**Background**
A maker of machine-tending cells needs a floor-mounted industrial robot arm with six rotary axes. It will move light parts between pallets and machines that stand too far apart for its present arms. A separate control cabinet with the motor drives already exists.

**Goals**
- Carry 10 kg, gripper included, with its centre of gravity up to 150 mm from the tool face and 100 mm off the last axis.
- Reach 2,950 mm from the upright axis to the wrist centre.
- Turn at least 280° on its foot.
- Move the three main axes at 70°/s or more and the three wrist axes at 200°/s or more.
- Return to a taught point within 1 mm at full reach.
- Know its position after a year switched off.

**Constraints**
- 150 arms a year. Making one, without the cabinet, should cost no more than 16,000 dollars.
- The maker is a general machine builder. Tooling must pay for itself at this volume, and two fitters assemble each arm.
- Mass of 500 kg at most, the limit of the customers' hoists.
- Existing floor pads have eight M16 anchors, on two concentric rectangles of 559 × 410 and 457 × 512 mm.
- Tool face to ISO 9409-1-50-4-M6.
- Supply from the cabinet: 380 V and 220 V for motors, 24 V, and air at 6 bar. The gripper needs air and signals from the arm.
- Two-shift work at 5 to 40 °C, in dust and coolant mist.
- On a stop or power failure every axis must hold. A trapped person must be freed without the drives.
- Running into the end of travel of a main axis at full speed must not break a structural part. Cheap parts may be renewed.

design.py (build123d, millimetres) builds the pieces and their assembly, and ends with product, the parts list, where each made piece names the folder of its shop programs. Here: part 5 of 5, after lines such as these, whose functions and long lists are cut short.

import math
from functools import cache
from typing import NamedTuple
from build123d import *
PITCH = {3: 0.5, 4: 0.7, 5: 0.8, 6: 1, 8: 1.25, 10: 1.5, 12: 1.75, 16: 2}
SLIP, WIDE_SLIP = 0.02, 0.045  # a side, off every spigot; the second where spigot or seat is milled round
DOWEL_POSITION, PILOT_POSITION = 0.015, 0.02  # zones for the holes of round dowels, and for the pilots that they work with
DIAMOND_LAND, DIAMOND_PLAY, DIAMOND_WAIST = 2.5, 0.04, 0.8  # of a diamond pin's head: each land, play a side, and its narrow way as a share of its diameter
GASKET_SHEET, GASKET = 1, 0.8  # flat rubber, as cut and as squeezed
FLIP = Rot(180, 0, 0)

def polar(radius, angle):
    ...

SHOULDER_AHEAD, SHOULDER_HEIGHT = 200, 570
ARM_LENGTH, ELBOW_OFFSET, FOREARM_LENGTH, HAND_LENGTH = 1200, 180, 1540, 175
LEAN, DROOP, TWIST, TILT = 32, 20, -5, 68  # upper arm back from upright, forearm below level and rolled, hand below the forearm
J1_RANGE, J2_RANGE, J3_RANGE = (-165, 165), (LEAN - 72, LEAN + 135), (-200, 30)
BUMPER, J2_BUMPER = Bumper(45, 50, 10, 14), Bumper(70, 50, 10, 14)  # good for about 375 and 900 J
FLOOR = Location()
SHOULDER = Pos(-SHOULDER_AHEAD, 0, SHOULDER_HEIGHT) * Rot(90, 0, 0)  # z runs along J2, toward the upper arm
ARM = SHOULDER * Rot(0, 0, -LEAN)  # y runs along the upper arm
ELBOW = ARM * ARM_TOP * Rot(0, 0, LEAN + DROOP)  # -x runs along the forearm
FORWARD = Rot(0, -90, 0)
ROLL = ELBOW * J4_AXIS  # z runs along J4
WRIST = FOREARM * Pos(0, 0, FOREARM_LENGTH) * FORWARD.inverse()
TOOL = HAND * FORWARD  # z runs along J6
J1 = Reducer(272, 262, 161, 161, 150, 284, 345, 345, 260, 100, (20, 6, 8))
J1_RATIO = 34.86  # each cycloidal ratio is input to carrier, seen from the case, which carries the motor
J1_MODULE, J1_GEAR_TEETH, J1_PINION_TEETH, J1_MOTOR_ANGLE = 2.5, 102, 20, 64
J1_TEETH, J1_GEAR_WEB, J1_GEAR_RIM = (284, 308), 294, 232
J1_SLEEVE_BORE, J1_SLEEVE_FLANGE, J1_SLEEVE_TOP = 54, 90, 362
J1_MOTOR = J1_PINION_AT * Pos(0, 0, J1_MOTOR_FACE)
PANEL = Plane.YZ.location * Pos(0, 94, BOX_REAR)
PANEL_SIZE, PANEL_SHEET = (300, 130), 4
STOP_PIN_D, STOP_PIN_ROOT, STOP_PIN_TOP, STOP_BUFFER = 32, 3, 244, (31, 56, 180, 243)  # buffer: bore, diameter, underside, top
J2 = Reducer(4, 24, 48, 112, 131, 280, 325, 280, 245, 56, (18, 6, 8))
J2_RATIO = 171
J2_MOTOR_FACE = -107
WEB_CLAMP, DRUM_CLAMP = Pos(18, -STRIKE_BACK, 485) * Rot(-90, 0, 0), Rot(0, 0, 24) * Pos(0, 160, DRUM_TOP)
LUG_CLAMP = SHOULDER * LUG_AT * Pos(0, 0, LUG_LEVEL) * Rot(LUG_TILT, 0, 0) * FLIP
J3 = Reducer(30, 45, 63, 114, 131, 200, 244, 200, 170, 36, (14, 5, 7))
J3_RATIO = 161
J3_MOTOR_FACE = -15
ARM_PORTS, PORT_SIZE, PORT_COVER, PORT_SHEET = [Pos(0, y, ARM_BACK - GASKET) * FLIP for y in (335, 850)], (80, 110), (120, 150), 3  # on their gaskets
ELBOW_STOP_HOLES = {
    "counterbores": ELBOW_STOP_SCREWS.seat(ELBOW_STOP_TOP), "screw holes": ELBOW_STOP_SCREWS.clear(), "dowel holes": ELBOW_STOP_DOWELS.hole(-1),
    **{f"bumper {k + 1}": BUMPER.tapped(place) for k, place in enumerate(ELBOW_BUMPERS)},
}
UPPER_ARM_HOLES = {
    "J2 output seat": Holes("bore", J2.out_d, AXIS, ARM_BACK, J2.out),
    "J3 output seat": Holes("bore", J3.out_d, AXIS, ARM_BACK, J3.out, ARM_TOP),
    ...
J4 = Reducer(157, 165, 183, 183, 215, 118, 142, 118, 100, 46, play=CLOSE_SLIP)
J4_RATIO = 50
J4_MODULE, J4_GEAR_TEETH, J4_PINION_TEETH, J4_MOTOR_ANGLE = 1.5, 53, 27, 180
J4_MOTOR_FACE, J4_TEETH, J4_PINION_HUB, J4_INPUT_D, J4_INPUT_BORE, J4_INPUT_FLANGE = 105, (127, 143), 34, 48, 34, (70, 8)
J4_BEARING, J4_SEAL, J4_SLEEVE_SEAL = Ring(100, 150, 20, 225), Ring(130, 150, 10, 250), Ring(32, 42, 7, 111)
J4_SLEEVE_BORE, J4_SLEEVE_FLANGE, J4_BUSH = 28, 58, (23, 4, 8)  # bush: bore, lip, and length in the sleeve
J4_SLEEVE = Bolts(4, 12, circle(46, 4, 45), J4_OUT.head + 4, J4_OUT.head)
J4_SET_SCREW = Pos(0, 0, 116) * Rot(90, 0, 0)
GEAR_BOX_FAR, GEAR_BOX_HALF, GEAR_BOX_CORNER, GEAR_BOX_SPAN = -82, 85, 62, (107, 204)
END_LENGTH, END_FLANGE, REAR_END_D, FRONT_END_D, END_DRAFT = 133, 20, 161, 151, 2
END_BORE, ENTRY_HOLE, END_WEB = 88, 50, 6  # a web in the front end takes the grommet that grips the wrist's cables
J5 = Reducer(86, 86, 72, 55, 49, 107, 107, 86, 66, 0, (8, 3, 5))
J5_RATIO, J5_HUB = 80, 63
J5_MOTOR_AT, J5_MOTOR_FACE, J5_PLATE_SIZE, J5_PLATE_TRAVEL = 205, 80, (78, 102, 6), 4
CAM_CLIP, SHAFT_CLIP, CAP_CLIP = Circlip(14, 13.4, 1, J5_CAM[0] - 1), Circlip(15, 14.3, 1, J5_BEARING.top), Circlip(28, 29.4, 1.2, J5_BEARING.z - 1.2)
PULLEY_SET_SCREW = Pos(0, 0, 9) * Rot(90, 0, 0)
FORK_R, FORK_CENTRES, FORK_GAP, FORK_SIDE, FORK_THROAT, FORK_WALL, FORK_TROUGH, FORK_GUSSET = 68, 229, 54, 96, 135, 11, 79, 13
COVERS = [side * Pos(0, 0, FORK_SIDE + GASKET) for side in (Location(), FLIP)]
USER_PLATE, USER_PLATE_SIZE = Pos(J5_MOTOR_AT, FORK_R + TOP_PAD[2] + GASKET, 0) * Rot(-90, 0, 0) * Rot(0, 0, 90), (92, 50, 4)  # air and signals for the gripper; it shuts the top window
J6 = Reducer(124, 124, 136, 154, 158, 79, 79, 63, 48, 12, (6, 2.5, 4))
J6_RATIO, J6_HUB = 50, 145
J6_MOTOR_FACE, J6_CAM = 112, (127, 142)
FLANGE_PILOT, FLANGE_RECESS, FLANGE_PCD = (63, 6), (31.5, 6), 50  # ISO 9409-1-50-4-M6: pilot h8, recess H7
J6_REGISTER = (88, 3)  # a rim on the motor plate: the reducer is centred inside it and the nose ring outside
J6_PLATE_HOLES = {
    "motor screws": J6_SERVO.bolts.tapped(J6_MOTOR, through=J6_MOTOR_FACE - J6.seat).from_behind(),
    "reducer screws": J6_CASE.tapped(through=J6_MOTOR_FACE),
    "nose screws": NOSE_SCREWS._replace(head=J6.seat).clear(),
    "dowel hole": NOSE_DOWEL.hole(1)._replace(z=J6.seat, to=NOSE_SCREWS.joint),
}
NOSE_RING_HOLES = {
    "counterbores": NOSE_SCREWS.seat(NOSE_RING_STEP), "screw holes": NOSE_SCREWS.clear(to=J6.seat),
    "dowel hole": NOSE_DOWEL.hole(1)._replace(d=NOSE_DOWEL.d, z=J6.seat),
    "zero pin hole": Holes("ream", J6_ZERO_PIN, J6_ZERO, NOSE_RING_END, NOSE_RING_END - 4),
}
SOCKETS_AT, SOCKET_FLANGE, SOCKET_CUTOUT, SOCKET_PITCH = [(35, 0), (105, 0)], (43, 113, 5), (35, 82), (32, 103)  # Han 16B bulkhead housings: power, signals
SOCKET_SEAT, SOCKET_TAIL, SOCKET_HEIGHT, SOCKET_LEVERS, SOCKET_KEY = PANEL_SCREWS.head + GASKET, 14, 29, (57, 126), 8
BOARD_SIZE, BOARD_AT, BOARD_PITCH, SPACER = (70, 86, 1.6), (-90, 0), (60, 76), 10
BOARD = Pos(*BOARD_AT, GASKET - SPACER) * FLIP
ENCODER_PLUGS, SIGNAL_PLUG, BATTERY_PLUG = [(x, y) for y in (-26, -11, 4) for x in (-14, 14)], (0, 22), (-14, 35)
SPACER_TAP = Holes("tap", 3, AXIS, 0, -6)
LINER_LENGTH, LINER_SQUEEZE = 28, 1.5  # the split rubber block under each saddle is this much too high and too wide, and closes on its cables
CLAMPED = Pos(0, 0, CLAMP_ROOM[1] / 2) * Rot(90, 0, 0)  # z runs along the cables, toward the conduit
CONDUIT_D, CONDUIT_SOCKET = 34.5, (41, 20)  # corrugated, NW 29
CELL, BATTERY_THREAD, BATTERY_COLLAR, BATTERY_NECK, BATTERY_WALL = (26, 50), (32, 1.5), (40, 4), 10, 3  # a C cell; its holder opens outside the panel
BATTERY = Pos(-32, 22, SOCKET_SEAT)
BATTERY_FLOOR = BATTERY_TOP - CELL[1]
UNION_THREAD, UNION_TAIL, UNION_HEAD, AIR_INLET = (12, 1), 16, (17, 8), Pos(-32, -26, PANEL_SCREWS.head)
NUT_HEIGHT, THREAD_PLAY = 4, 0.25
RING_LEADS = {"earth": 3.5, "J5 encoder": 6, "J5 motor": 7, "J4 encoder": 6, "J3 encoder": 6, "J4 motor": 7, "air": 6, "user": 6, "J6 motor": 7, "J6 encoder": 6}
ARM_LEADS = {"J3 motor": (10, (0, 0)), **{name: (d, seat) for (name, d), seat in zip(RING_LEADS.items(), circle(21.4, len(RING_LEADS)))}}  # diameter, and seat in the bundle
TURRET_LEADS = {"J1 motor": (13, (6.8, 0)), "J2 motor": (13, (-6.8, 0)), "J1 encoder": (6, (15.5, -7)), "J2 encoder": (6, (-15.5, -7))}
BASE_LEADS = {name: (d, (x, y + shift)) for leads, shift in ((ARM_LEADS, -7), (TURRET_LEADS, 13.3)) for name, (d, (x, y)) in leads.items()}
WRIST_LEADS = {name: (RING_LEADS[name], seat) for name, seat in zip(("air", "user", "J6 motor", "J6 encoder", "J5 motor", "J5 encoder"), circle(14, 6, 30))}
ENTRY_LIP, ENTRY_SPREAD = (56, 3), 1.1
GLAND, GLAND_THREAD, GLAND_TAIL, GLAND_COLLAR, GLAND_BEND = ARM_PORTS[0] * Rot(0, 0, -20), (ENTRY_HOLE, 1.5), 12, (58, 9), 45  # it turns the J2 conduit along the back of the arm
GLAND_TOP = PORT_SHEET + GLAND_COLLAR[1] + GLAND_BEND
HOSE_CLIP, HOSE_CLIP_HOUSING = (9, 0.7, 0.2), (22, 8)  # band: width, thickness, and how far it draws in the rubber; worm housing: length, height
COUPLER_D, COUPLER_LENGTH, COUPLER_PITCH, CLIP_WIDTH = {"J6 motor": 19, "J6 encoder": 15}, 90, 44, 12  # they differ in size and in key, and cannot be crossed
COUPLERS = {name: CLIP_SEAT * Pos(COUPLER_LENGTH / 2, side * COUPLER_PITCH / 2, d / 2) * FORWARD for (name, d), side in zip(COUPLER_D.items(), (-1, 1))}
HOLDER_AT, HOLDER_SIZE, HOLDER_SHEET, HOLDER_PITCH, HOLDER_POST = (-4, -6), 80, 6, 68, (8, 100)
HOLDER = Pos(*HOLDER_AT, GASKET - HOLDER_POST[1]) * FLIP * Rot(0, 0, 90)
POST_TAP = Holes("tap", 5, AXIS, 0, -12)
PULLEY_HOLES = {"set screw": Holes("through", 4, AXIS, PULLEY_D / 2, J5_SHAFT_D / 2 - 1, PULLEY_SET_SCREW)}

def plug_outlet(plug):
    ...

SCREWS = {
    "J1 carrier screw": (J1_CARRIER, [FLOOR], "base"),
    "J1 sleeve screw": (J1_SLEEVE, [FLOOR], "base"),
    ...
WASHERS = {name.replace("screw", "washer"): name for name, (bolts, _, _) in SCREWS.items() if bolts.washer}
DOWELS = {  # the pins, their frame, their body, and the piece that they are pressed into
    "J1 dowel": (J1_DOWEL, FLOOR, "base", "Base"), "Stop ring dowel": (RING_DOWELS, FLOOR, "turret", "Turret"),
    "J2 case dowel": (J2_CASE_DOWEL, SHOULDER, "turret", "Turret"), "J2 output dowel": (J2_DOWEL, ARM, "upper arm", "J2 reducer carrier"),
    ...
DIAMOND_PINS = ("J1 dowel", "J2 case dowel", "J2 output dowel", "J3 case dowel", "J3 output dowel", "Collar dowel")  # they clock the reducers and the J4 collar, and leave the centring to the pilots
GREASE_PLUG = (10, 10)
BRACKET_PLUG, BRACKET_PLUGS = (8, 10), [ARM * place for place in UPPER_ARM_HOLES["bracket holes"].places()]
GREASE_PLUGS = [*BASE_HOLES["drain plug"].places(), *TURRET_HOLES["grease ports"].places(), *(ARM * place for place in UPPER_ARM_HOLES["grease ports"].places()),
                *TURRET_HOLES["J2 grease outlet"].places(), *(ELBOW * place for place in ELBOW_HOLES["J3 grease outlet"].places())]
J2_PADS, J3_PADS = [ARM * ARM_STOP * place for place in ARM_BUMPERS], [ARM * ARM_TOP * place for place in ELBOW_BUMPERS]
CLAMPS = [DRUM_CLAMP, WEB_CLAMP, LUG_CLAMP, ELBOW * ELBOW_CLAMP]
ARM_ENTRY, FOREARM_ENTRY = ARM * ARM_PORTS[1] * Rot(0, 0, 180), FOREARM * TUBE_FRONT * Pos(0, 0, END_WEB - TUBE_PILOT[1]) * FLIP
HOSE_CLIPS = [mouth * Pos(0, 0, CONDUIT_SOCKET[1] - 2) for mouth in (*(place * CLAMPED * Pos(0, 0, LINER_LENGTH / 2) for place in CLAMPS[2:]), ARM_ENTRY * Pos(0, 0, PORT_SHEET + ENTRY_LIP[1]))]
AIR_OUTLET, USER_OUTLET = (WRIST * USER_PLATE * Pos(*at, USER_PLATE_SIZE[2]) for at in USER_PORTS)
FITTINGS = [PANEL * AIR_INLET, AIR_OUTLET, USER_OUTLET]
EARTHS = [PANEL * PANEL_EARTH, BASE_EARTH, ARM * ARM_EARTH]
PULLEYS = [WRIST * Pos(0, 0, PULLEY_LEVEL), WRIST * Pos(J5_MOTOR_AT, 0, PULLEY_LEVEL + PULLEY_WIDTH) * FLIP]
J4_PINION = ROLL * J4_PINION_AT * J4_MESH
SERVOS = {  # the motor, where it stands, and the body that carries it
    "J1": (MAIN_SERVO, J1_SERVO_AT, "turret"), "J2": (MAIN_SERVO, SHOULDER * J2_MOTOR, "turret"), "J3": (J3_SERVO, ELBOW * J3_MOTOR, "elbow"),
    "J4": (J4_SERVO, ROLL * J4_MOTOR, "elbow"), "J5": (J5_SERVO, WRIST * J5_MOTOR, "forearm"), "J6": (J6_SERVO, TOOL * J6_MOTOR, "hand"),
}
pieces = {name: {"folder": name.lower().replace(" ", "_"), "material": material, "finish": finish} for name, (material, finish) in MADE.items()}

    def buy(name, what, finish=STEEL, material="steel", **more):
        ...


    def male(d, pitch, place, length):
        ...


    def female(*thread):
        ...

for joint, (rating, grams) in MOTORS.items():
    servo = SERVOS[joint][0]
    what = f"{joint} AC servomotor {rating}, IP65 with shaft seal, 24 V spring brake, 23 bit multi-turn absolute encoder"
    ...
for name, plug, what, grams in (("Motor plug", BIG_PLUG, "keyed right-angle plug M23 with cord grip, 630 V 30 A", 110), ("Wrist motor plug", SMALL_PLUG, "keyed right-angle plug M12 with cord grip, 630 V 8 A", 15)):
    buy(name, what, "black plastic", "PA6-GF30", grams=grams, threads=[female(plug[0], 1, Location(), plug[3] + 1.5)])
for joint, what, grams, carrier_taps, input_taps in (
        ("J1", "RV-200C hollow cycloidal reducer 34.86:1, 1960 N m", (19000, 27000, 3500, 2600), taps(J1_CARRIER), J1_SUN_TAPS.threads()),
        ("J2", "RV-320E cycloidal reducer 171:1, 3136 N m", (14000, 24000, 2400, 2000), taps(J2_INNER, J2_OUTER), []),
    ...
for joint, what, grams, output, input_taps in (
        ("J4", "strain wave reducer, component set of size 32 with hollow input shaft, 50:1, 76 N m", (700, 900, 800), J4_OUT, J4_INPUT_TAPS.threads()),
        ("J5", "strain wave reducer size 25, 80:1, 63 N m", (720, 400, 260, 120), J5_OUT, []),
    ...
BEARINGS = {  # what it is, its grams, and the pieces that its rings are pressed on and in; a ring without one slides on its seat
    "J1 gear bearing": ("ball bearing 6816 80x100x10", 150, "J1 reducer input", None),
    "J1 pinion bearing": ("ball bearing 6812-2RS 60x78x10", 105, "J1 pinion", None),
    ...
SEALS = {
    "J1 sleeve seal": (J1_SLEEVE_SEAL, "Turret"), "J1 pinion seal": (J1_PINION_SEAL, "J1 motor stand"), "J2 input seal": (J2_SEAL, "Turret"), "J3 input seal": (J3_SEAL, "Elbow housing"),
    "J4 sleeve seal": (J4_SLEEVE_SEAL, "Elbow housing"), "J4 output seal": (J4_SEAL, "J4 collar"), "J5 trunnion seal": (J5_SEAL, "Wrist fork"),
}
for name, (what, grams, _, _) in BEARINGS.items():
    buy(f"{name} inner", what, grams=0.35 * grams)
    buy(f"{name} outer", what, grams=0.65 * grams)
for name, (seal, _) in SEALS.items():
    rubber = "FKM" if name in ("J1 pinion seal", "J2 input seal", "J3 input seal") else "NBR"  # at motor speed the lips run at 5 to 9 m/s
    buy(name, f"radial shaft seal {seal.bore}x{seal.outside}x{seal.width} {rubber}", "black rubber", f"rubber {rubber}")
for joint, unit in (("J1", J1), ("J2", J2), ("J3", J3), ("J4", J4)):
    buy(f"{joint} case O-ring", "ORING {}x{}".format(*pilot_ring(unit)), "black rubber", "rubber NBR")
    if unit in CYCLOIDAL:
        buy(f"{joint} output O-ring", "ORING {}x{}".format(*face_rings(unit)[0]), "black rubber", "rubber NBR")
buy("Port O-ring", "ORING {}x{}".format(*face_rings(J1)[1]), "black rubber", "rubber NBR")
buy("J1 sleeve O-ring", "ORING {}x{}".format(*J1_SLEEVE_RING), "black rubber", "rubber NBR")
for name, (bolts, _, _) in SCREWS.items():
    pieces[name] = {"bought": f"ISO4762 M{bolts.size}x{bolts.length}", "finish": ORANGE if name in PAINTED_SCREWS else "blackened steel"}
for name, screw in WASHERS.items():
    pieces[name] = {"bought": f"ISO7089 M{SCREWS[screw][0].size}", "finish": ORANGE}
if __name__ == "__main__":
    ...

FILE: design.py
    for name, (pin, _, _, _) in DOWELS.items():
        if name in DIAMOND_PINS:
            buy(name, f"diamond dowel pin {pin.d} m6 x {pin.length}, hardened and ground, head {pin.d - 2 * DIAMOND_PLAY:g}")
        else:
            pieces[name] = {"bought": f"ISO2338 {pin.d}x{pin.length}"}
    pieces["Grease plug"] = {"bought": "ISO4026 M{}x{}".format(*GREASE_PLUG), "finish": "blackened steel"}
    pieces["Bracket plug"] = {"bought": "ISO4026 M{}x{}".format(*BRACKET_PLUG), "finish": "blackened steel"}
    pieces["Pinion set screw"] = {"bought": "ISO4026 M5x6"}
    pieces["Pulley set screw"] = {"bought": "ISO4026 M4x8"}
    buy("Key", "parallel key DIN 6885 A 5x5x10")
    buy("Belt", "toothed belt HTD 530-5M, 12 wide", "black rubber", "rubber CR", grams=25)  # its teeth are undrawn
    buy("Pulley", "toothed belt pulley HTD 24-5M, hobbed, hard anodised, with one flange, 14 H7 bore, keyway and M4 hole", "aluminium", "aluminium", threads=PULLEY_HOLES["set screw"].threads())
    for name, clip in (("Circlip", CAM_CLIP), ("Shaft circlip", SHAFT_CLIP), ("Cap circlip", CAP_CLIP)):
        buy(name, f"retaining ring DIN {471 if clip.groove < clip.seat else 472} {clip.seat}x{clip.thick}", "blackened steel", "spring steel")
    for name, size, grams in (("Bumper", BUMPER, 125), ("J2 bumper", J2_BUMPER, 300)):
        buy(name, f"solid polyurethane bumper {size.d}x{size.high}, 95 Shore A, on a steel plate with M{size.stud} stud", "black rubber", "TPU", grams=grams, threads=[male(size.stud, PITCH[size.stud], FLIP, size.length)])
    buy("J1 stop buffer", f"polyurethane buffer sleeve {STOP_BUFFER[0]}x{STOP_BUFFER[1]}x{STOP_BUFFER[3] - STOP_BUFFER[2]}, 95 Shore A, natural amber", "#d9822b rubber", "TPU")
    for name, leads, more in (("Base entry plate", BASE_LEADS, ""), ("Arm entry plate", ARM_LEADS, ", with a socket for conduit NW 29"), ("Forearm entry plate", WRIST_LEADS, "")):
        buy(name, f"split cable entry grommet with strain relief, {len(leads)} cables, for a {ENTRY_HOLE} hole{more}", "black rubber", "rubber NBR")
    for name, leads, more in (("Clamp liner", TURRET_LEADS, ""), ("Harness liner", ARM_LEADS, ""), ("Conduit cuff", ARM_LEADS, ", with a socket for conduit NW 29")):
        buy(name, f"split strain relief insert for a saddle clamp, {len(leads)} cables{more}", "black rubber", "rubber NBR")
    buy("Sleeve bush", f"push-in cable bush for a {J4_SLEEVE_BORE} hole", "black plastic", "PA6")
    buy("Conduit elbow", f"divisible 90 degree connector M50x1.5 for conduit NW 29, with locking clip, sealing face and strain relief for {len(ARM_LEADS)} cables", "black plastic", "PA6",
        threads=[male(*GLAND_THREAD, Pos(0, 0, PORT_SHEET) * FLIP, GLAND_TAIL)])
    buy("Conduit clip", f"worm-drive hose clip DIN 3017 32-50, {HOSE_CLIP[0]} wide", "zinc steel")
    buy("Wrist coupler", "keyed in-line power plug and socket M15 with cord grips, 3 poles + earth + 2, 630 V 14 A", "black plastic", "PA6-GF30", grams=45)
    buy("Encoder coupler", "screened in-line signal plug and socket M12 with cord grips, A-coded, 8 poles, 30 V 2 A", "nickel", "brass", grams=30)
    buy("Coupler clip", "twin saddle clip {} and {}".format(*COUPLER_D.values()), "zinc steel")
    buy("Holder post", "hexagon spacer M5x100 male-female", "zinc steel", threads=[male(POST_TAP.d, PITCH[POST_TAP.d], Pos(0, 0, -HOLDER_POST[1]) * FLIP, HOLDER_SHEET), *POST_TAP.threads()])
    buy("Panel socket", "heavy-duty bulkhead socket size 16B with two levers, male modular power insert, 500 V 40 A, coding A", "grey paint", "aluminium", grams=260)
    buy("Signal socket", "heavy-duty bulkhead socket size 16B with two levers, screened, female signal insert of 40 poles, coding B", "grey paint", "aluminium", grams=260)
    buy("Socket gasket", "flange gasket for a bulkhead housing of size 16B", "black rubber", "rubber NBR")
    buy("Board spacer", "hexagon spacer M3x10 male-female", "brass", "brass", threads=[male(3, PITCH[3], Pos(0, 0, -SPACER) * FLIP, PANEL_SHEET), *SPACER_TAP.threads()])
    buy("Encoder battery", "lithium thionyl chloride primary cell ER26500, size C, 3.6 V 8.5 Ah", "#3050a0 plastic", grams=55)
    buy("Battery holder", "panel-mount holder for one C cell, M32x1.5, with spring contacts and solder tags", "black plastic", "PA6-GF30", threads=[
        male(*BATTERY_THREAD, FLIP, BATTERY_WALL - BATTERY_FLOOR), male(*BATTERY_THREAD, Pos(0, 0, BATTERY_COLLAR[1]), BATTERY_NECK)])
    buy("Battery cap", "screw cap M32x1.5 of a panel-mount cell holder", "black plastic", "PA6-GF30", threads=[female(*BATTERY_THREAD, Pos(0, 0, BATTERY_COLLAR[1] + GASKET), BATTERY_NECK + 1)])
    buy("Battery seal", "flat sealing ring M32", "black rubber", "rubber NBR")
    buy("Post seal", "sealing washer M5", "black rubber", "rubber NBR")
    for name, thread in (("Battery nut", BATTERY_THREAD), ("Lock nut", UNION_THREAD), ("Conduit nut", GLAND_THREAD)):
        buy(name, "lock nut M{}x{}".format(*thread), "nickel", "brass", threads=[female(*thread, FLIP, NUT_HEIGHT)])
    for name, what in (("Air union", "push-in bulkhead union M12x1 for 6 mm tube, 10 bar, with sealing face"), ("User socket", "keyed panel socket M12, 8 poles, 30 V 2 A")):
        buy(name, what, "nickel", "brass", threads=[male(*UNION_THREAD, FLIP, UNION_TAIL)])
    buy("Earth lug", "ring terminal M4 for 2.5 mm2", "tin", "copper")

    def copies(*names):
        """Piece names become their first copies; the names of screws, washers and dowels become all their copies."""
        sets = {**{name: len(bolts.at) * len(frames) for name, (bolts, frames, _) in SCREWS.items()}, **{name: len(pins[0].at) for name, pins in DOWELS.items()}}
        counts = {name: sets.get(WASHERS.get(name, name), 2 if name.endswith("main bearing") else 1) for name in names}
        return [copy for name, count in counts.items() for copy in ([name] if name[-1].isdigit() else [f"{name}-{k + 1}" for k in range(count)])]

    def numbers(name, first, last):
        return [f"{name}-{k}" for k in range(first, last + 1)]

    def motor(joint):
        return [f"{joint} motor stator", f"{joint} brake", f"{joint} encoder"]

    members = {
        "base": ["Base"],
        "turret": ["Turret", "Turret skirt", "Stop ring", "J1 motor stand", "J1 reducer case", "J1 main bearing", "J1 case O-ring", "J1 gear bearing outer", "J1 sleeve seal",
                   "J1 pinion bearing outer", "J1 pinion seal", *motor("J1"), "J2 reducer case", "J2 main bearing", "J2 case O-ring", "J2 input seal", *motor("J2"),
                   *numbers("Saddle clamp", 1, 3), "Clamp liner", "Harness liner", "Conduit cuff-1", "Conduit clip-1", *numbers("Motor plug", 1, 4), *numbers("Grease plug", 2, 4), "Grease plug-7"],
        "J1 input": ["J1 reducer input", "J1 centre gear", "J1 gear bearing inner"],
        "J1 rotor": ["J1 motor rotor", "J1 pinion", "J1 pinion bearing inner"],
        "J2 rotor": ["J2 motor rotor", "J2 reducer input"],
        "upper arm": ["Upper arm", "J2 reducer carrier", "J2 output O-ring", "Port O-ring-2", "J3 reducer carrier", "J3 output O-ring", "Arm stop", *numbers("J2 bumper", 1, 2), *WASHERS,
                      "Elbow stop", *numbers("Bumper", 1, 2), "Earth lug-3", *numbers("Port cover", 1, 2), *numbers("Port gasket", 1, 2), *numbers("Bracket plug", 1, 2), "Conduit elbow", "Conduit nut", "Arm entry plate", "Conduit clip-3", *numbers("Grease plug", 5, 6)],
        "elbow": ["Elbow housing", "J3 reducer case", "J3 main bearing", "J3 case O-ring", "J3 input seal", *motor("J3"), *motor("J4"), "J4 circular spline",
                  "J4 case O-ring", "J4 sleeve seal", "J4 collar", "J4 bearing outer", "J4 rear bearing outer", "J4 output seal", "Saddle clamp-4", "Conduit cuff-2", "Conduit clip-2", "Grease plug-8",
                  *numbers("Motor plug", 5, 6), *numbers("Wrist motor plug", 1, 2)],
        "J3 rotor": ["J3 motor rotor", "J3 reducer input"],
        "J4 input": ["J4 wave generator", "J4 gear", "J4 rear bearing inner", "J4 front bearing inner"],
        "J4 rotor": ["J4 motor rotor", "J4 pinion", "Pinion set screw"],
        "forearm": ["Forearm tube", "Rear tube end", "Front tube end", "J4 spindle", "J4 flexspline", "J4 hub", "J4 bearing inner", "J4 front bearing outer", "J4 cable sleeve", "Sleeve bush",
                    "Wrist fork", *numbers("Fork cover", 1, 2), "Wrist coupler", "Encoder coupler", "Coupler clip",
                    *numbers("Cover gasket", 1, 2), "J5 motor plate", *motor("J5"), "Belt", "J5 bearing cap", "J5 input bearing outer", "J5 circular spline", "J5 crossed roller bearing",
                    "Cap circlip", "J5 support bearing outer", "J5 trunnion seal", "Forearm entry plate", *numbers("Wrist motor plug", 3, 4),
                    "User plate", "User gasket", "Air union-2", "User socket", *numbers("Lock nut", 2, 3)],
        "J5 input": ["J5 input shaft", "J5 wave generator", "Circlip", "Shaft circlip", "J5 input bearing inner", "J5 pilot bearing inner", "Pulley-1", "Pulley set screw-1", *numbers("Key", 1, 2)],
        "J5 rotor": ["J5 motor rotor", "Pulley-2", "Pulley set screw-2"],
        "hand": ["Tilt housing", "J5 flexspline", "J5 trunnion", "J5 support bearing inner", "J6 motor plate", *motor("J6"), "J6 circular spline", "J6 crossed roller bearing", "Nose ring",
                 "J5 pilot bearing outer", *numbers("Wrist motor plug", 5, 6)],
        "J6 rotor": ["J6 motor rotor", "J6 wave generator"],
        "flange": ["Tool flange", "J6 flexspline"],
    }
    for name, (_, _, body, *_) in {**SCREWS, **DOWELS}.items():
        members[body].append(name)

    def direction(frame, way=(0, 0, 1)):
        return tuple((frame * Pos(*way)).position - frame.position)

    def closely_placed(holes, *pilots):
        """Dowel holes, and a point on each pilot that they work with."""
        middles = [place * Pos(0, 0, -holes.depth / 2) for place in holes.places()]
        return {"features": [{"at": at.position, "position": zone} for places, zone in ((middles, DOWEL_POSITION), (pilots, PILOT_POSITION)) for at in places]}

    def hinge(name, on, moves, frame, travel=None):
        return {"name": name, "type": "hinge", "on": on, "moves": moves, "at": frame.position, "axis": direction(frame), **({"range": travel} if travel else {})}

    # Supply rails and drivers; the cabinet is not part of the arm, and its two cables plug into the panel sockets.
    #   380 V three-phase through a 25 A breaker and two contactors that the stop button and the gate open (two channels, safety relay):
    #     J1 drive 30 A peak, cable 4 x 2.5 + 2 x 0.75 mm2    J2 drive 30 A peak, cable 4 x 2.5 + 2 x 0.75 mm2    J3 drive 15 A peak, cable 4 x 1.5 + 2 x 0.5 mm2
    #   220 V from the cabinet's transformer through a 10 A breaker, behind the same contactors:
    #     J4 drive 8 A peak, J5 drive 6 A peak, J6 drive 5 A peak, each cable 4 x 0.75 + 2 x 0.34 mm2
    #   24 V, fused at 6 A, through a fourth pole of both contactors in series: six brake outputs, one on each drive, on the pair in its motor cable.
    #     A stop cuts this rail with the motors', so the springs apply the brakes whatever a drive does. To free a person, a key switch and a
    #     hold-to-run button for each axis, in the cabinet, open one brake at a time from a 24 V standby battery.
    #   5 V, 0.2 A from each drive, and RS-485: signal socket, encoder board, one screened three-pair cable to each encoder
    #   3.6 V, 0.6 mA from the cell through a 56 ohm resistor and a diode on the encoder board: keeps the six turn counters while the cabinet is off.
    #     The cell is changed from outside, under its screw cap, with the cabinet on.
    #   24 V, fused at 2 A, and six inputs or outputs for the gripper: signal socket, user lead 8 x 0.25 mm2, user socket on the wrist fork; air, 6 bar, likewise between the two unions
    #   Protective earth, 2.5 mm2: from the power socket one wire each to the screws in the panel, the base and the upper arm, and one core of each motor cable to its stator
    #   Screens: each motor cable's to the power socket's housing and its plug's shell; each encoder cable's by a pin of its own to the board's earthed plane,
    #     which the spacers join to the panel, and on through the screened lead to the signal socket's housing
    def gate(body, frame, at, way, side=(1, 0, 0), spread=1):
        """A place that the harness passes; its cables sit side by side in this plane."""
        way = Vector(way).normalized()
        return body, frame * Location(Plane(at, x_dir=Vector(side) - way * way.dot(Vector(side)), z_dir=way)), spread

    def aimed(heading, climb):
        level, rise = polar(1, climb)
        return (*polar(level, heading), rise)

    def through(gates, seat=(0, 0)):
        return [[body, (place * Pos(spread * seat[0], spread * seat[1])).position, direction(place)] for body, place, spread in gates]

    def plug_end(joint, socket):
        servo, place, body = SERVOS[joint]
        return through([gate(body, place * servo.sockets()[socket], plug_outlet(servo.plug), (-1, 0, 0), (0, 1, 0))])

    def board_end(at, way=1):
        return through([gate("base", PANEL * BOARD, (*at, BOARD_SIZE[2]), (0, 0, way))])

    def socket_end(socket, at):
        return through([gate("base", PANEL * Pos(*SOCKETS_AT[socket]), (*at, SOCKET_SEAT - SOCKET_TAIL), (0, 0, -1))])

    def lug_end(number, body="base"):
        return through([gate(body, EARTHS[number], (17, 0, 2.4), BACK, Y)])

    def gripped(body, frame, way, *levels):
        """Straight through a rubber plate or block, along the z of its frame."""
        return [gate(body, frame, (0, 0, z), way, spread=ENTRY_SPREAD) for z in levels]

    X, Y, Z, BACK, DOWN_ARM, UNDER = (1, 0, 0), (0, 1, 0), (0, 0, 1), (-1, 0, 0), (0, -1, 0), (0, 0, -1)
    LOW_PORT, TOP_PORT, LIP, GRIP = ARM_PORTS[0].position.Y, ARM_PORTS[1].position.Y, ENTRY_LIP[1], LINER_LENGTH / 2
    CUFF_SOCKET, PORT_SOCKET = (GRIP, GRIP + CONDUIT_SOCKET[1]), (PORT_SHEET + LIP, PORT_SHEET + LIP + CONDUIT_SOCKET[1])
    WEB_GRIP, LUG_CUFF, ELBOW_CUFF = (place * CLAMPED for place in CLAMPS[1:])
    base_run = [  # gripped behind the panel; the loop in the base lets the panel come out for service
        *gripped("base", PANEL * HOLDER, Z, -LIP, HOLDER_SHEET + LIP),
        gate("base", FLOOR, (100, -66, 66), (-1, -0.75, -0.15), UNDER), gate("base", FLOOR, (-52, -130, 55), BACK, UNDER), gate("base", FLOOR, (-124, -62, 55), Y, UNDER),
        gate("base", FLOOR, (-62, 0, 55), X, UNDER), gate("base", FLOOR, (0, 0, 117), Z), gate("turret", FLOOR, (0, 0, J1_SLEEVE_TOP + 6), Z)]
    turret_run = [gate("turret", DRUM_CLAMP, (2, -104, 72), Y), *gripped("turret", DRUM_CLAMP * CLAMPED, UNDER, GRIP, -GRIP)]
    # 875 mm of conduit hang free between the cuff on the lug and the elbow on the arm: a coil behind the arm, which opens into an arch as J2 swings forward.
    shoulder_loop = [
        *gripped("turret", LUG_CUFF, Z, *CUFF_SOCKET),
        *(gate(body, ARM, at, aimed(*way), aimed(way[0] - 90, 0)) for body, at, way in (
            ("turret", (-16, 421, -32), (87, -28)), ("turret", (113, 602, -103), (21, 25)), ("turret", (179, 602, -27), (-49, 64)), ("upper arm", (124, 383, 79), (-149, -4)))),
        *(gate("upper arm", ARM * GLAND, (GLAND_BEND + x, 0, GLAND_TOP), BACK, DOWN_ARM) for x in (CONDUIT_SOCKET[1], 0))]
    elbow_loop = [  # a second conduit, from the upper port to the cuff on the elbow
        *gripped("upper arm", ARM_ENTRY, Z, *PORT_SOCKET), gate("upper arm", ARM, (0, TOP_PORT, 0), UNDER, BACK),
        gate("upper arm", ARM, (96, TOP_PORT + 72, -120), (0.8, 0.6, 0), UNDER), gate("elbow", ELBOW, (80, -205, -80), (0.85, 0.5, 0.3), UNDER),
        *gripped("elbow", ELBOW_CUFF, UNDER, *CUFF_SOCKET[::-1])]
    shoulder_run = [  # fixed from the web to the lug, up the hollow corner of the J1 motor
        *gripped("turret", WEB_GRIP, Z, -GRIP, GRIP), gate("turret", SHOULDER, (200, 20, -38), (-0.3, 1, -0.25)), gate("turret", SHOULDER, (160, 116, -68), (-0.55, 1, -0.25)),
        *gripped("turret", LUG_CUFF, Z, -GRIP), *shoulder_loop,
        gate("upper arm", ARM * GLAND * Pos(GLAND_BEND, 0, GLAND_TOP - GLAND_BEND) * Rot(0, -45, 0), (0, 0, GLAND_BEND), BACK, DOWN_ARM),
        *gripped("upper arm", ARM * GLAND * Rot(0, 0, -90), UNDER, GLAND_TOP - GLAND_BEND, PORT_SHEET - GLAND_TAIL)]
    elbow_run = [
        gate("upper arm", ARM, (0, LOW_PORT + 60, 190), Y, (-0.4, 0, -1)), gate("upper arm", ARM, (0, TOP_PORT - 60, 190), Y, BACK),
        *gripped("upper arm", ARM_ENTRY, Z, -LIP), *elbow_loop, *gripped("elbow", ELBOW_CUFF, UNDER, -GRIP)]
    forearm_run = [  # J4 twists them between the cuff and the grommet at the far end of the tube
        gate("elbow", ELBOW, (128, 92, -12), (-0.6, 0.8, 0.15), Z), gate("elbow", ELBOW, (40, 154, 2), (-1, 0.45, 0.05), Z), gate("elbow", ROLL, (0, 0, GEAR_BOX_SPAN[0] - 30), Z),
        gate("elbow", ROLL, (0, 0, J4_SLEEVE.head + 10), Z), *gripped("forearm", FOREARM_ENTRY, Z, -LIP, END_WEB + LIP)]

    def last_run(name):
        """From the last clamp or grommet of a lead to its end."""
        joint, side = name.split()[0], -1 if name.endswith("encoder") or name == "air" else 1
        way = through(forearm_run, WRIST_LEADS[name][1]) if name in WRIST_LEADS else []
        if name == "earth":
            return through([gate("upper arm", ARM, (14, LOW_PORT + 12, 200), Z)]) + lug_end(2, "upper arm")
        if name in ("air", "user"):
            return way + through([gate("forearm", WRIST, (J5_MOTOR_AT + 26, 37, -14 * side), BACK, Y),  # over the J5 motor
                                  gate("forearm", AIR_OUTLET if name == "air" else USER_OUTLET, (0, 0, -UNION_TAIL), Z)])
        if joint == "J6":
            return way + through([gate("forearm", WRIST, (FORK_CENTRES + 28, 22 * side, -42), (-0.6, 0.2 * side, -1), Y), gate("forearm", WRIST, (J5_MOTOR_AT + 8, 26 * side, -87), BACK, Y),
                                  gate("forearm", WRIST * COUPLERS[name], (0, 0, 0), Z)])
        if joint == "J1":
            way = through([gate("turret", DRUM_CLAMP, (14 + 8 * side, 72, 80), (0.4, 0.1, 1)), gate("turret", FLOOR, (30 - 24 * side, 250, 620), (0.2, 0, 1))])
        elif joint == "J2":
            way = through([gate("turret", DRUM_CLAMP, (7 * side - 10, 70, 62), (0.1, 0.6, 1)), gate("turret", FLOOR, (-85, 300, SHOULDER_HEIGHT - 25 * side - 20), (0, 1, 0.6))])
        elif joint == "J3":
            way = through([gate("elbow", ELBOW, (156 + 4 * side, 60 - 4 * side, -72), (-0.2, -0.1, -1), Y)])
        elif joint == "J4":
            way = through([gate("elbow", ELBOW, (150, 72 + 4 * side, -48), (-0.6, 0.6, -0.5), Y), gate("elbow", ELBOW, (70, 110 + 4 * side, -95), (-1, 0.1, -0.35), Y),
                           gate("elbow", ELBOW, (-50, 123 + 4 * side, -115), (-1, 0.15, 0), Y), gate("elbow", ELBOW, (-78, 153 + 2 * side, -115), Y)])
        return way + plug_end(joint, side < 0)

    starts = {
        **{f"J{k + 1} motor": socket_end(0, at) for k, at in enumerate([(0, 30), (0, 15), (0, 1), (-8, -10), (8, -10), (-8, -20)])},
        **{f"J{k + 1} encoder": board_end(at) for k, at in enumerate(ENCODER_PLUGS)},
        "earth": socket_end(0, (0, -33)), "user": socket_end(1, (0, -20)), "air": through([gate("base", FITTINGS[0], (0, 0, -UNION_TAIL), UNDER)])}
    cables = [{"d": CONDUIT_D, "finish": "black plastic", "through": through(loop)} for loop in (shoulder_loop, elbow_loop)]
    for name, (d, seat) in BASE_LEADS.items():
        way = starts[name] + through(base_run, seat)
        way += through(turret_run, TURRET_LEADS[name][1]) if name in TURRET_LEADS else through(shoulder_run + ([] if name == "earth" else elbow_run), ARM_LEADS[name][1])
        finish = {"earth": "green rubber", "air": "blue plastic"}.get(name, "black rubber")
        cables.append({"d": d, "finish": finish, "through": way + last_run(name)})
    # The hand has leads of its own, so that the wrist unplugs under its cover. Each lies in a loose coil round the trunnion's mouth, which winds up and opens with J5.
    # Nothing grips them in the 480 mm between coupler and plug, so J5 twists them by 250 degrees a metre at most; they are robot cable for 360.
    HAND_COILS = {
        "J6 motor": [((9, 48, -100), (180, 0)), ((-46, 0, -100), (-90, 0)), ((1, -51, -100), (0, -2)), ((62, -7, -107), (96, 0)), ((20, 27, -98), (186, 26)), ((-6, 2, -59), (-90, 80))],
        "J6 encoder": [((19, 43, -87), (164, 0)), ((-50, 0, -88), (-90, 0)), ((3, -52, -91), (-5, -4)), ((61, -7, -100), (104, 0)), ((15, 18, -87), (200, 34)), ((2, 1, -51), (0, 82))],
    }
    for socket, (name, coil) in enumerate(HAND_COILS.items()):
        way = [gate("forearm", WRIST * COUPLERS[name], (0, 0, COUPLER_LENGTH), Z), *(gate("forearm", WRIST, at, aimed(*heading), aimed(heading[0] - 90, 0)) for at, heading in coil)]
        cables.append({"d": RING_LEADS[name], "finish": "black rubber", "through": through(way) + plug_end("J6", socket)})
    cables += [
        {"d": 10, "finish": "grey rubber", "through": socket_end(1, (0, 22)) + through([gate("base", PANEL, (0, -53, -68), BACK, Y)]) + board_end(SIGNAL_PLUG, -1)},
        *({"d": 1.5, "finish": finish, "through": through([gate("base", PANEL * BATTERY, (0, 6 * pole, BATTERY_FLOOR - BATTERY_WALL), UNDER), gate("base", PANEL, (-70, 3 * pole - 8, -52), (-1, -0.8, 0), Z)])
           + board_end((BATTERY_PLUG[0] + pole, BATTERY_PLUG[1]), -1)} for pole, finish in ((-1, "red rubber"), (1, "black rubber"))),
        {"d": RING_LEADS["earth"], "finish": "green rubber", "through": socket_end(0, (10, -22)) + through([gate("base", PANEL, (58, -8, -26), (1, 0.6, 0), Z), gate("base", PANEL, (70, -6, -14), Z)]) + lug_end(0)},
        {"d": RING_LEADS["earth"], "finish": "green rubber", "through": socket_end(0, (10, -33)) + through([  # with slack for the panel to come out
            gate("base", PANEL, (95, -42, -55), X, Y), gate("base", PANEL, (132, 0, -62), Y), gate("base", PANEL, (92, 34, -76), (-1, 0, -0.4), Y)]) + lug_end(1)},
    ]

    def put(names, frame=None, way=1, travel=0):
        """One step: the copies come down the z of the frame, from the side `way`."""
        return {"put": copies(*names), **({"from": direction(frame, (0, 0, way)), "travel": travel} if frame else {})}

    def drive_in(name, travel=0):
        """Screws go in along their own axes, frame by frame."""
        bolts, frames, _ = SCREWS[name]
        count = len(bolts.at)
        return [put(numbers(name, k * count + 1, (k + 1) * count), frame, bolts.way, travel or bolts.length + 2) for k, frame in enumerate(frames)]

    def round_the_tube(name):
        """In pairs, between the ribs."""
        bolts, (frame,), _ = SCREWS[name]
        return [put(numbers(name, k + 1, k + 2), frame, bolts.way, END_LENGTH + bolts.length) for k in range(0, len(bolts.at), 2)]

    def group(name, *steps):
        return {"group": name, "steps": list(steps)}

    def fit(name, frame, way, travel):
        return {**put([], frame, way, travel), "put": [f"@{name}"]}

    def whole_motor(joint):
        return [*motor(joint), f"{joint} motor rotor"]

    def cycloidal(joint):
        return [f"{joint} reducer case", f"{joint} reducer carrier", f"{joint} main bearing"]

    def geared_motor(joint, frame, travel):
        return group(f"{joint} motor", put(whole_motor(joint)), put([f"{joint} reducer input"], frame, 1, 70), put([f"{joint} input screw"], frame, 1, travel))

    def strain_wave(joint):
        return [name for part in ("circular spline", "flexspline", "crossed roller bearing", "wave generator") if (name := f"{joint} {part}") in pieces]

    def bearing(name):
        return [f"{name} inner", f"{name} outer"]

    def stretch_on(name):
        return {"put": copies(name), "in_place": "opened"}

    def plug_in(joint, name, first):
        return [put([f"{name}-{first + k}"], SERVOS[joint][1] * socket, 1, SERVOS[joint][0].plug[3] + 2) for k, socket in enumerate(SERVOS[joint][0].sockets())]

    def one_by_one(name, places, first=1, travel=15):
        return [put([f"{name}-{first + k}"], place, 1, travel) for k, place in enumerate(places)]

    def clamp_down(number, liner, frame):
        return [put([liner], frame, 1, 50), put([f"Saddle clamp-{number}"], frame, 1, 50)]

    def lock_in(name, nut, place):
        return [put([name], place, 1, UNION_TAIL + 2), put([f"Lock nut-{nut}"], place, -1, UNION_TAIL + 2)]

    order = [
        put(["Base"]), put(["J1 dowel"], FLOOR, 1, 20), put(["J1 stop pin"], FLOOR, 1, 45), put(["J1 stop"], FLOOR, 1, 30), *drive_in("J1 stop screw"), put(["J1 stop buffer"], FLOOR, 1, 70),
        group("J1 reducer", put([*cycloidal("J1"), "J1 reducer input"]), stretch_on("J1 case O-ring"), put(["J1 output O-ring", "Port O-ring-1"], FLOOR, -1, 5), put(["J1 centre gear"], FLOOR, 1, 35), *drive_in("J1 gear screw"),
              put(bearing("J1 gear bearing"), FLOOR, 1, 15)),
        group("J1 stand", put(["J1 motor stand"]), put(["J1 pinion seal"], FLOOR, -1, 15)),
        group("J1 pinion", put(["J1 pinion"]), put(bearing("J1 pinion bearing"), FLOOR, -1, 90)),
        group("J1 motor", put(whole_motor("J1")), fit("J1 pinion", FLOOR, -1, 70), put(["J1 pinion screw"], FLOOR, -1, 150)),
        group("turret", put(["Turret"]), put(["J1 sleeve seal"], FLOOR, -1, 80), put(["J2 input seal"], SHOULDER, -1, 20), put(["J2 case dowel"], SHOULDER, 1, 40), put(["Stop ring dowel"], FLOOR, -1, 15),
              fit("J1 reducer", FLOOR, -1, 70), *drive_in("J1 case screw"), put(["Turret skirt"], FLOOR, -1, 200), put(["Stop ring"], FLOOR, -1, 130), *drive_in("Stop ring screw"), *drive_in("Skirt screw")),
        fit("turret", FLOOR, 1, 100), *drive_in("J1 carrier screw"),
        group("J1 sleeve", put(["J1 cable sleeve"]), stretch_on("J1 sleeve O-ring")), fit("J1 sleeve", FLOOR, -1, 370), *drive_in("J1 sleeve screw"),
        fit("J1 stand", FLOOR, 1, 20), *drive_in("J1 stand screw", 135), *clamp_down(1, "Clamp liner", DRUM_CLAMP), *clamp_down(2, "Harness liner", WEB_CLAMP),
        *clamp_down(3, "Conduit cuff-1", LUG_CLAMP), *drive_in("Turret clamp screw", 230), put(["Conduit clip-1"], HOSE_CLIPS[0], 1, 14),
        fit("J1 motor", FLOOR, 1, 195), *drive_in("J1 motor screw"),
        group("J2 reducer", put(cycloidal("J2")), stretch_on("J2 case O-ring"), put(["J2 output O-ring", "Port O-ring-2", "J2 output dowel"], SHOULDER, 1, 15)),
        fit("J2 reducer", SHOULDER, 1, 160), *drive_in("J2 case screw"), geared_motor("J2", SHOULDER, 180),
        group("lower port", put(["Port cover-1"]), put(["Conduit elbow"], ARM, -1, 15), put(["Conduit nut"], ARM, 1, 15)),
        group("upper arm", put(["Upper arm"]), put(["Arm stop dowel", "Elbow stop dowel"], ARM, -1, 25), put(["Arm stop"], ARM, -1, 25), *drive_in("Arm stop screw"), *one_by_one("J2 bumper", J2_PADS, travel=20),
              put(["Elbow stop"], ARM, -1, 20), *drive_in("Elbow stop screw", 125), *one_by_one("Bumper", J3_PADS, travel=20), put(["Earth lug-3"], EARTHS[2], 1, 120), *drive_in("Arm earth screw", 120),
              put(numbers("Port gasket", 1, 2), ARM, -1, 10), fit("lower port", ARM, -1, 15), put(["Port cover-2"], ARM, -1, 10), *drive_in("Port screw"), put(["Arm entry plate"], ARM, -1, 10), put(["Conduit clip-3"], HOSE_CLIPS[2], 1, 14),
              *one_by_one("Bracket plug", BRACKET_PLUGS)),
        fit("upper arm", SHOULDER, 1, 140), put(["J2 inner washer", "J2 outer washer"], SHOULDER, 1, 110), *drive_in("J2 inner screw"), *drive_in("J2 outer screw"),
        fit("J2 motor", SHOULDER, -1, 230), *drive_in("J2 motor screw"),
        group("J3 reducer", put(cycloidal("J3")), stretch_on("J3 case O-ring"), put(["J3 output O-ring", "J3 output dowel"], ELBOW, 1, 15)),
        group("J4 reducer", put(strain_wave("J4")), stretch_on("J4 case O-ring"), put(["J4 gear"], ROLL, -1, 30), *drive_in("J4 gear screw"),
              put(bearing("J4 rear bearing"), ROLL, -1, 10), put(bearing("J4 front bearing"), ROLL, 1, 10)),
        group("J4 motor", put(whole_motor("J4")), put(["J4 pinion"], ROLL, 1, 40), put(["Pinion set screw"], J4_PINION * J4_SET_SCREW, 1, 10)),
        group("J4 output", put(["J4 collar"]), put(["J4 output seal"], ROLL, 1, 35), put(["J4 spindle"], ROLL, 1, 50), put(["Rear tube dowel"], ROLL, 1, 12)),
        group("elbow", put(["Elbow housing"]), put(["J3 input seal"], ELBOW, -1, 70), put(["J3 case dowel"], ELBOW, 1, 50), put(["J4 sleeve seal"], ROLL, 1, 125), put(["Collar dowel"], ROLL, 1, 12),
              fit("J3 reducer", ELBOW, 1, 100), *drive_in("J3 case screw"),  fit("J4 reducer", ROLL, 1, 115), *drive_in("J4 case screw"), fit("J4 motor", ROLL, -1, 50), *drive_in("J4 motor screw"),
              put(["J4 hub"], ROLL, 1, 20), put(bearing("J4 bearing"), ROLL, 1, 25), fit("J4 output", ROLL, 1, 30), *drive_in("J4 output screw"), *drive_in("Collar screw"),
              put(["J4 cable sleeve"], ROLL, 1, 210), *drive_in("J4 sleeve screw"), put(["Sleeve bush"], ROLL, -1, 15)),
        fit("elbow", ELBOW, -1, 130), put(["J3 output washer"], ELBOW, 1, 110), *drive_in("J3 output screw"), geared_motor("J3", ELBOW, 90), fit("J3 motor", ELBOW, -1, 200), *drive_in("J3 motor screw"),
        group("forearm tube", put(["Forearm tube"]), put(["Rear tube end"], ROLL, -1, 20), put(["Front tube end"], ROLL, 1, 20), put(["Forearm entry plate"], ROLL, 1, 14)),
        fit("forearm tube", ROLL, 1, 20), *round_the_tube("Rear tube screw"),
        group("J5 cap", put(["J5 bearing cap"]), put(bearing("J5 input bearing"), WRIST, -1, 12), stretch_on("Cap circlip")),
        group("J5 input", put(["J5 input shaft"]), fit("J5 cap", WRIST, 1, 32), stretch_on("Shaft circlip"), put(numbers("Key", 1, 2), WRIST * Rot(0, 90, 0), 1, 6),
              put(["J5 wave generator"], WRIST, -1, 26), stretch_on("Circlip"), put(bearing("J5 pilot bearing"), WRIST, -1, 8)),
        group("J5 motor", put(whole_motor("J5")), put(["J5 motor plate"], WRIST, 1, 35), *drive_in("J5 motor screw")),
        group("J5 trunnion", put(["J5 trunnion"]), put(bearing("J5 support bearing"), WRIST, 1, 32)),
        group("J6 drive", put(["J6 motor plate"]), put(["Nose dowel"], TOOL, 1, 18), put(whole_motor("J6"), TOOL, -1, 35), *drive_in("J6 motor screw"), put(strain_wave("J6"), TOOL, 1, 25), *drive_in("J6 case screw"), *drive_in("J6 input screw", 30),
              *plug_in("J6", "Wrist motor plug", 5)),
        group("wrist", put(["Wrist fork"]), put(["Front tube dowel"], ROLL, -1, 12), put(["Tilt housing"], WRIST * FORWARD, 1, 150), put(strain_wave("J5")[:-1], WRIST, 1, 50), *drive_in("J5 output screw"),
              fit("J5 input", WRIST, 1, 45), *drive_in("J5 case screw"), put(["J5 trunnion seal"], WRIST, -1, 40),
              fit("J5 trunnion", WRIST, -1, 50), *drive_in("Trunnion screw"), fit("J5 motor", WRIST, 1, 150), *drive_in("J5 plate screw"), *plug_in("J5", "Wrist motor plug", 3),
              put(["Pulley-1"], WRIST, 1, 20), put(["Pulley set screw-1"], PULLEYS[0] * PULLEY_SET_SCREW, 1, 14), put(["Belt"], WRIST, 1, 18), put(["Pulley-2"], WRIST, 1, 20),
              put(["Pulley set screw-2"], PULLEYS[1] * PULLEY_SET_SCREW, 1, 14), fit("J6 drive", TOOL, 1, 135), put(["Nose ring"], TOOL, 1, 40), *drive_in("Nose screw"),
              put(["Tool flange"], TOOL, 1, 15), *drive_in("Flange screw")),
        fit("wrist", ROLL, 1, 20), *round_the_tube("Front tube screw"), put(["Wrist coupler", "Encoder coupler"], WRIST, -1, 20), put(["Coupler clip"], WRIST, -1, 25), *drive_in("Clip screw"),
        *(put([f"{name}-{k + 1}"], WRIST * place, 1, 25) for name in ("Cover gasket", "Fork cover") for k, place in enumerate(COVERS)), *drive_in("Cover screw"),
        *plug_in("J1", "Motor plug", 1), *plug_in("J2", "Motor plug", 3), *plug_in("J3", "Motor plug", 5), *plug_in("J4", "Wrist motor plug", 1),
        *clamp_down(4, "Conduit cuff-2", CLAMPS[3]), *drive_in("Elbow clamp screw"), put(["Conduit clip-2"], HOSE_CLIPS[1], 1, 14),
        group("user plate", put(["User plate"]), *lock_in("Air union-2", 2, AIR_OUTLET), *lock_in("User socket", 3, USER_OUTLET)), put(["User gasket"], WRIST * USER_PLATE, 1, 10), fit("user plate", WRIST * USER_PLATE, 1, 30), *drive_in("User plate screw"),
        group("holder", put(["Cable holder"]), put(numbers("Holder post", 1, 2), PANEL, 1, 8), put(["Base entry plate"], PANEL, -1, 14), put(["Holder gasket"], PANEL, -1, 10)),
        group("panel", put(["Connector panel"]), put(numbers("Socket gasket", 1, 2), PANEL, 1, 5), put(["Panel socket", "Signal socket"], PANEL, 1, 20), *drive_in("Socket screw", 30),
              put(["Battery seal-1"], PANEL, 1, 5), put(["Battery holder"], PANEL, 1, 40), put(["Battery nut"], PANEL, -1, 30), *lock_in("Air union-1", 1, FITTINGS[0]),
              put(numbers("Board spacer", 1, 4), PANEL, -1, 6), put(["Encoder board"], PANEL, -1, 10), *drive_in("Board screw"),
              put(["Earth lug-1"], PANEL, -1, 10), drive_in("Earth screw")[0], fit("holder", PANEL, -1, 10), put(numbers("Post seal", 1, 2), PANEL, 1, 5), *drive_in("Post screw")),
        put(["Earth lug-2"], PANEL, 1, 115), drive_in("Earth screw", 115)[1], put(["Panel gasket"], PANEL, 1, 10), fit("panel", PANEL, 1, 125), *drive_in("Panel screw"),
        put(["Encoder battery"], PANEL, 1, 45), put(["Battery seal-2"], PANEL, 1, 20), put(["Battery cap"], PANEL, 1, 20),
        *one_by_one("Grease plug", GREASE_PLUGS),
    ]
    product = {
        "name": "Six-axis handling robot, 2950 mm reach, 10 kg",
        "yearly": 150,
        "pieces": pieces,
        "bodies": {body: copies(*names) for body, names in members.items()},
        "joins": [
            ["Rear tube end-1", "Forearm tube-1", "weld"], ["Front tube end-1", "Forearm tube-1", "weld"],  # TIG, right through, dressed flush
            *([f"{name} inner-1", f"{shaft}-1", "press"] for name, (_, _, shaft, _) in BEARINGS.items() if shaft),
            *([f"{name} outer-1", f"{seat}-1", "press"] for name, (_, _, _, seat) in BEARINGS.items() if seat),
            *([f"{name}-1", f"{seat}-1", "press"] for name, (_, seat) in SEALS.items()),
            ["J1 stop buffer-1", "J1 stop pin-1", "press"], ["Arm entry plate-1", "Port cover-2", "press"], ["Base entry plate-1", "Cable holder-1", "press"],
            ["Forearm entry plate-1", "Front tube end-1", "press"], ["Sleeve bush-1", "J4 cable sleeve-1", "press"],
            ["Wrist coupler-1", "Coupler clip-1", "clamp"], ["Encoder coupler-1", "Coupler clip-1", "clamp"],
            *([socket, f"Conduit clip-{k + 1}", "clamp"] for k, socket in enumerate(("Conduit cuff-1", "Conduit cuff-2", "Arm entry plate-1"))),
            ["Holder gasket-1", "Cable holder-1", "glue"],  # self-adhesive, closed-cell EPDM
            *([pin, f"{host}-1", "press"] for name, (_, _, _, host) in DOWELS.items() for pin in copies(name)),
        ],
        "tolerances": {
            "Upper arm": closely_placed(UPPER_ARM_HOLES["elbow stop dowels"]),
            "Elbow stop": closely_placed(ELBOW_STOP_HOLES["dowel holes"]),
            "J6 motor plate": closely_placed(J6_PLATE_HOLES["dowel hole"], Pos(0, J6_REGISTER[0] / 2 - SLIP, J6.seat + 1)),
            "Nose ring": closely_placed(NOSE_RING_HOLES["dowel hole"], Pos(0, J6_REGISTER[0] / 2, J6.seat + 2)),
            "together": [["Turret", "Stop ring"]],  # the turret's dowel holes are reamed through the ring, with its screws tight
        },
        "joints": [
            hinge("J1", "base", "turret", Pos(0, 0, J1.seat), list(J1_RANGE)),
            hinge("J2", "turret", "upper arm", SHOULDER * Pos(0, 0, J2.flange), list(J2_RANGE)),
            hinge("J3", "upper arm", "elbow", ELBOW * Pos(0, 0, J3.flange), list(J3_RANGE)),
            hinge("J4", "elbow", "forearm", ROLL * Pos(0, 0, J4_BEARING.z + J4_BEARING.width / 2), [-170 - TWIST, 170 - TWIST]),
            hinge("J5", "forearm", "hand", WRIST, [-120 - TILT, 120 - TILT]),
            hinge("J6", "hand", "flange", TOOL * Pos(0, 0, J6.front), [-360, 360]),
            hinge("J1 input", "turret", "J1 input", Pos(0, 0, J1_GEAR_WEB)),
            hinge("J1 rotor", "turret", "J1 rotor", J1_MOTOR),
            hinge("J2 rotor", "turret", "J2 rotor", SHOULDER * Pos(0, 0, J2_MOTOR_FACE)),
            hinge("J3 rotor", "elbow", "J3 rotor", ELBOW * Pos(0, 0, J3_MOTOR_FACE)),
            hinge("J4 input", "elbow", "J4 input", ROLL * Pos(0, 0, J4.rear)),
            hinge("J4 rotor", "elbow", "J4 rotor", J4_PINION * Pos(0, 0, J4_MOTOR_FACE)),
            hinge("J5 input", "forearm", "J5 input", WRIST * Pos(0, 0, J5.rear)),
            hinge("J5 rotor", "forearm", "J5 rotor", WRIST * Pos(J5_MOTOR_AT, 0, J5_MOTOR_FACE)),
            hinge("J6 rotor", "hand", "J6 rotor", TOOL * Pos(0, 0, J6_MOTOR_FACE)),
        ],
        "couples": [
            {"follows": "J1 input", "drive": "J1", "ratio": -J1_RATIO, "between": ["J1 reducer input-1", "J1 reducer carrier-1"], "unit": True},
            {"follows": "J1 rotor", "drive": "J1 input", "ratio": -J1_GEAR_TEETH / J1_PINION_TEETH, "between": ["J1 pinion-1", "J1 centre gear-1"]},
            {"follows": "J2 rotor", "drive": "J2", "ratio": J2_RATIO, "between": ["J2 reducer input-1", "J2 reducer carrier-1"], "unit": True},
            {"follows": "J3 rotor", "drive": "J3", "ratio": -J3_RATIO, "between": ["J3 reducer input-1", "J3 reducer carrier-1"], "unit": True},
            {"follows": "J4 input", "drive": "J4", "ratio": -J4_RATIO, "between": ["J4 wave generator-1", "J4 flexspline-1"], "unit": True},
            {"follows": "J4 rotor", "drive": "J4 input", "ratio": -J4_GEAR_TEETH / J4_PINION_TEETH, "between": ["J4 pinion-1", "J4 gear-1"]},
            {"follows": "J5 input", "drive": "J5", "ratio": -J5_RATIO, "between": ["J5 wave generator-1", "J5 flexspline-1"], "unit": True},
            {"follows": "J5 rotor", "drive": "J5 input", "between": ["Pulley-2", "Pulley-1"], "belt": "Belt-1"},
            {"follows": "J6 rotor", "drive": "J6", "ratio": -J6_RATIO, "between": ["J6 wave generator-1", "J6 flexspline-1"], "unit": True},
        ],
        # Torques: motor x ratio x 0.75, or the reducer's own rating where that is less.
        "drives": [
            {"joint": joint, "by": [f"{joint} motor stator-1", f"{joint} motor rotor-1"], "rated": rated, "peak": peak, "speed": speed, "brake": True}
            for joint, rated, peak, speed in (("J1", 1960, 4900, 100), ("J2", 2750, 6800, 80), ("J3", 930, 2300, 110), ("J4", 76, 216, 250), ("J5", 63, 137, 250), ("J6", 16, 34, 400))],
        "tools": [{"on": "Tool flange-1", "at": (TOOL * Pos(0, 0, HAND_LENGTH)).position, "payload_kg": 10}],
        "cables": cables,
        "order": order,
        "show": [
            {"move": {"J1": 35, "J2": 62, "J3": -28, "J5": -29, "J6": 90}, "seconds": 1.3},
            {"move": {"J2": 25, "J3": -45, "J5": 25}, "seconds": 0.8},
            {"move": {"J1": -135, "J4": 90, "J6": -270}, "seconds": 1.9},
            {"move": {"J2": 70, "J3": -50, "J4": 0, "J5": -15}, "seconds": 0.9},
            {"move": {"J1": 0, "J2": 0, "J3": 0, "J5": 0, "J6": 0}, "seconds": 1.5},
        ],
        "stands": False,
        "mounted": ["Base-1"],
        "spec": {"grams": 410000, "volts": 380, "mates": [["Tool flange-1", f"PCD {FLANGE_PCD}"]]},
    }
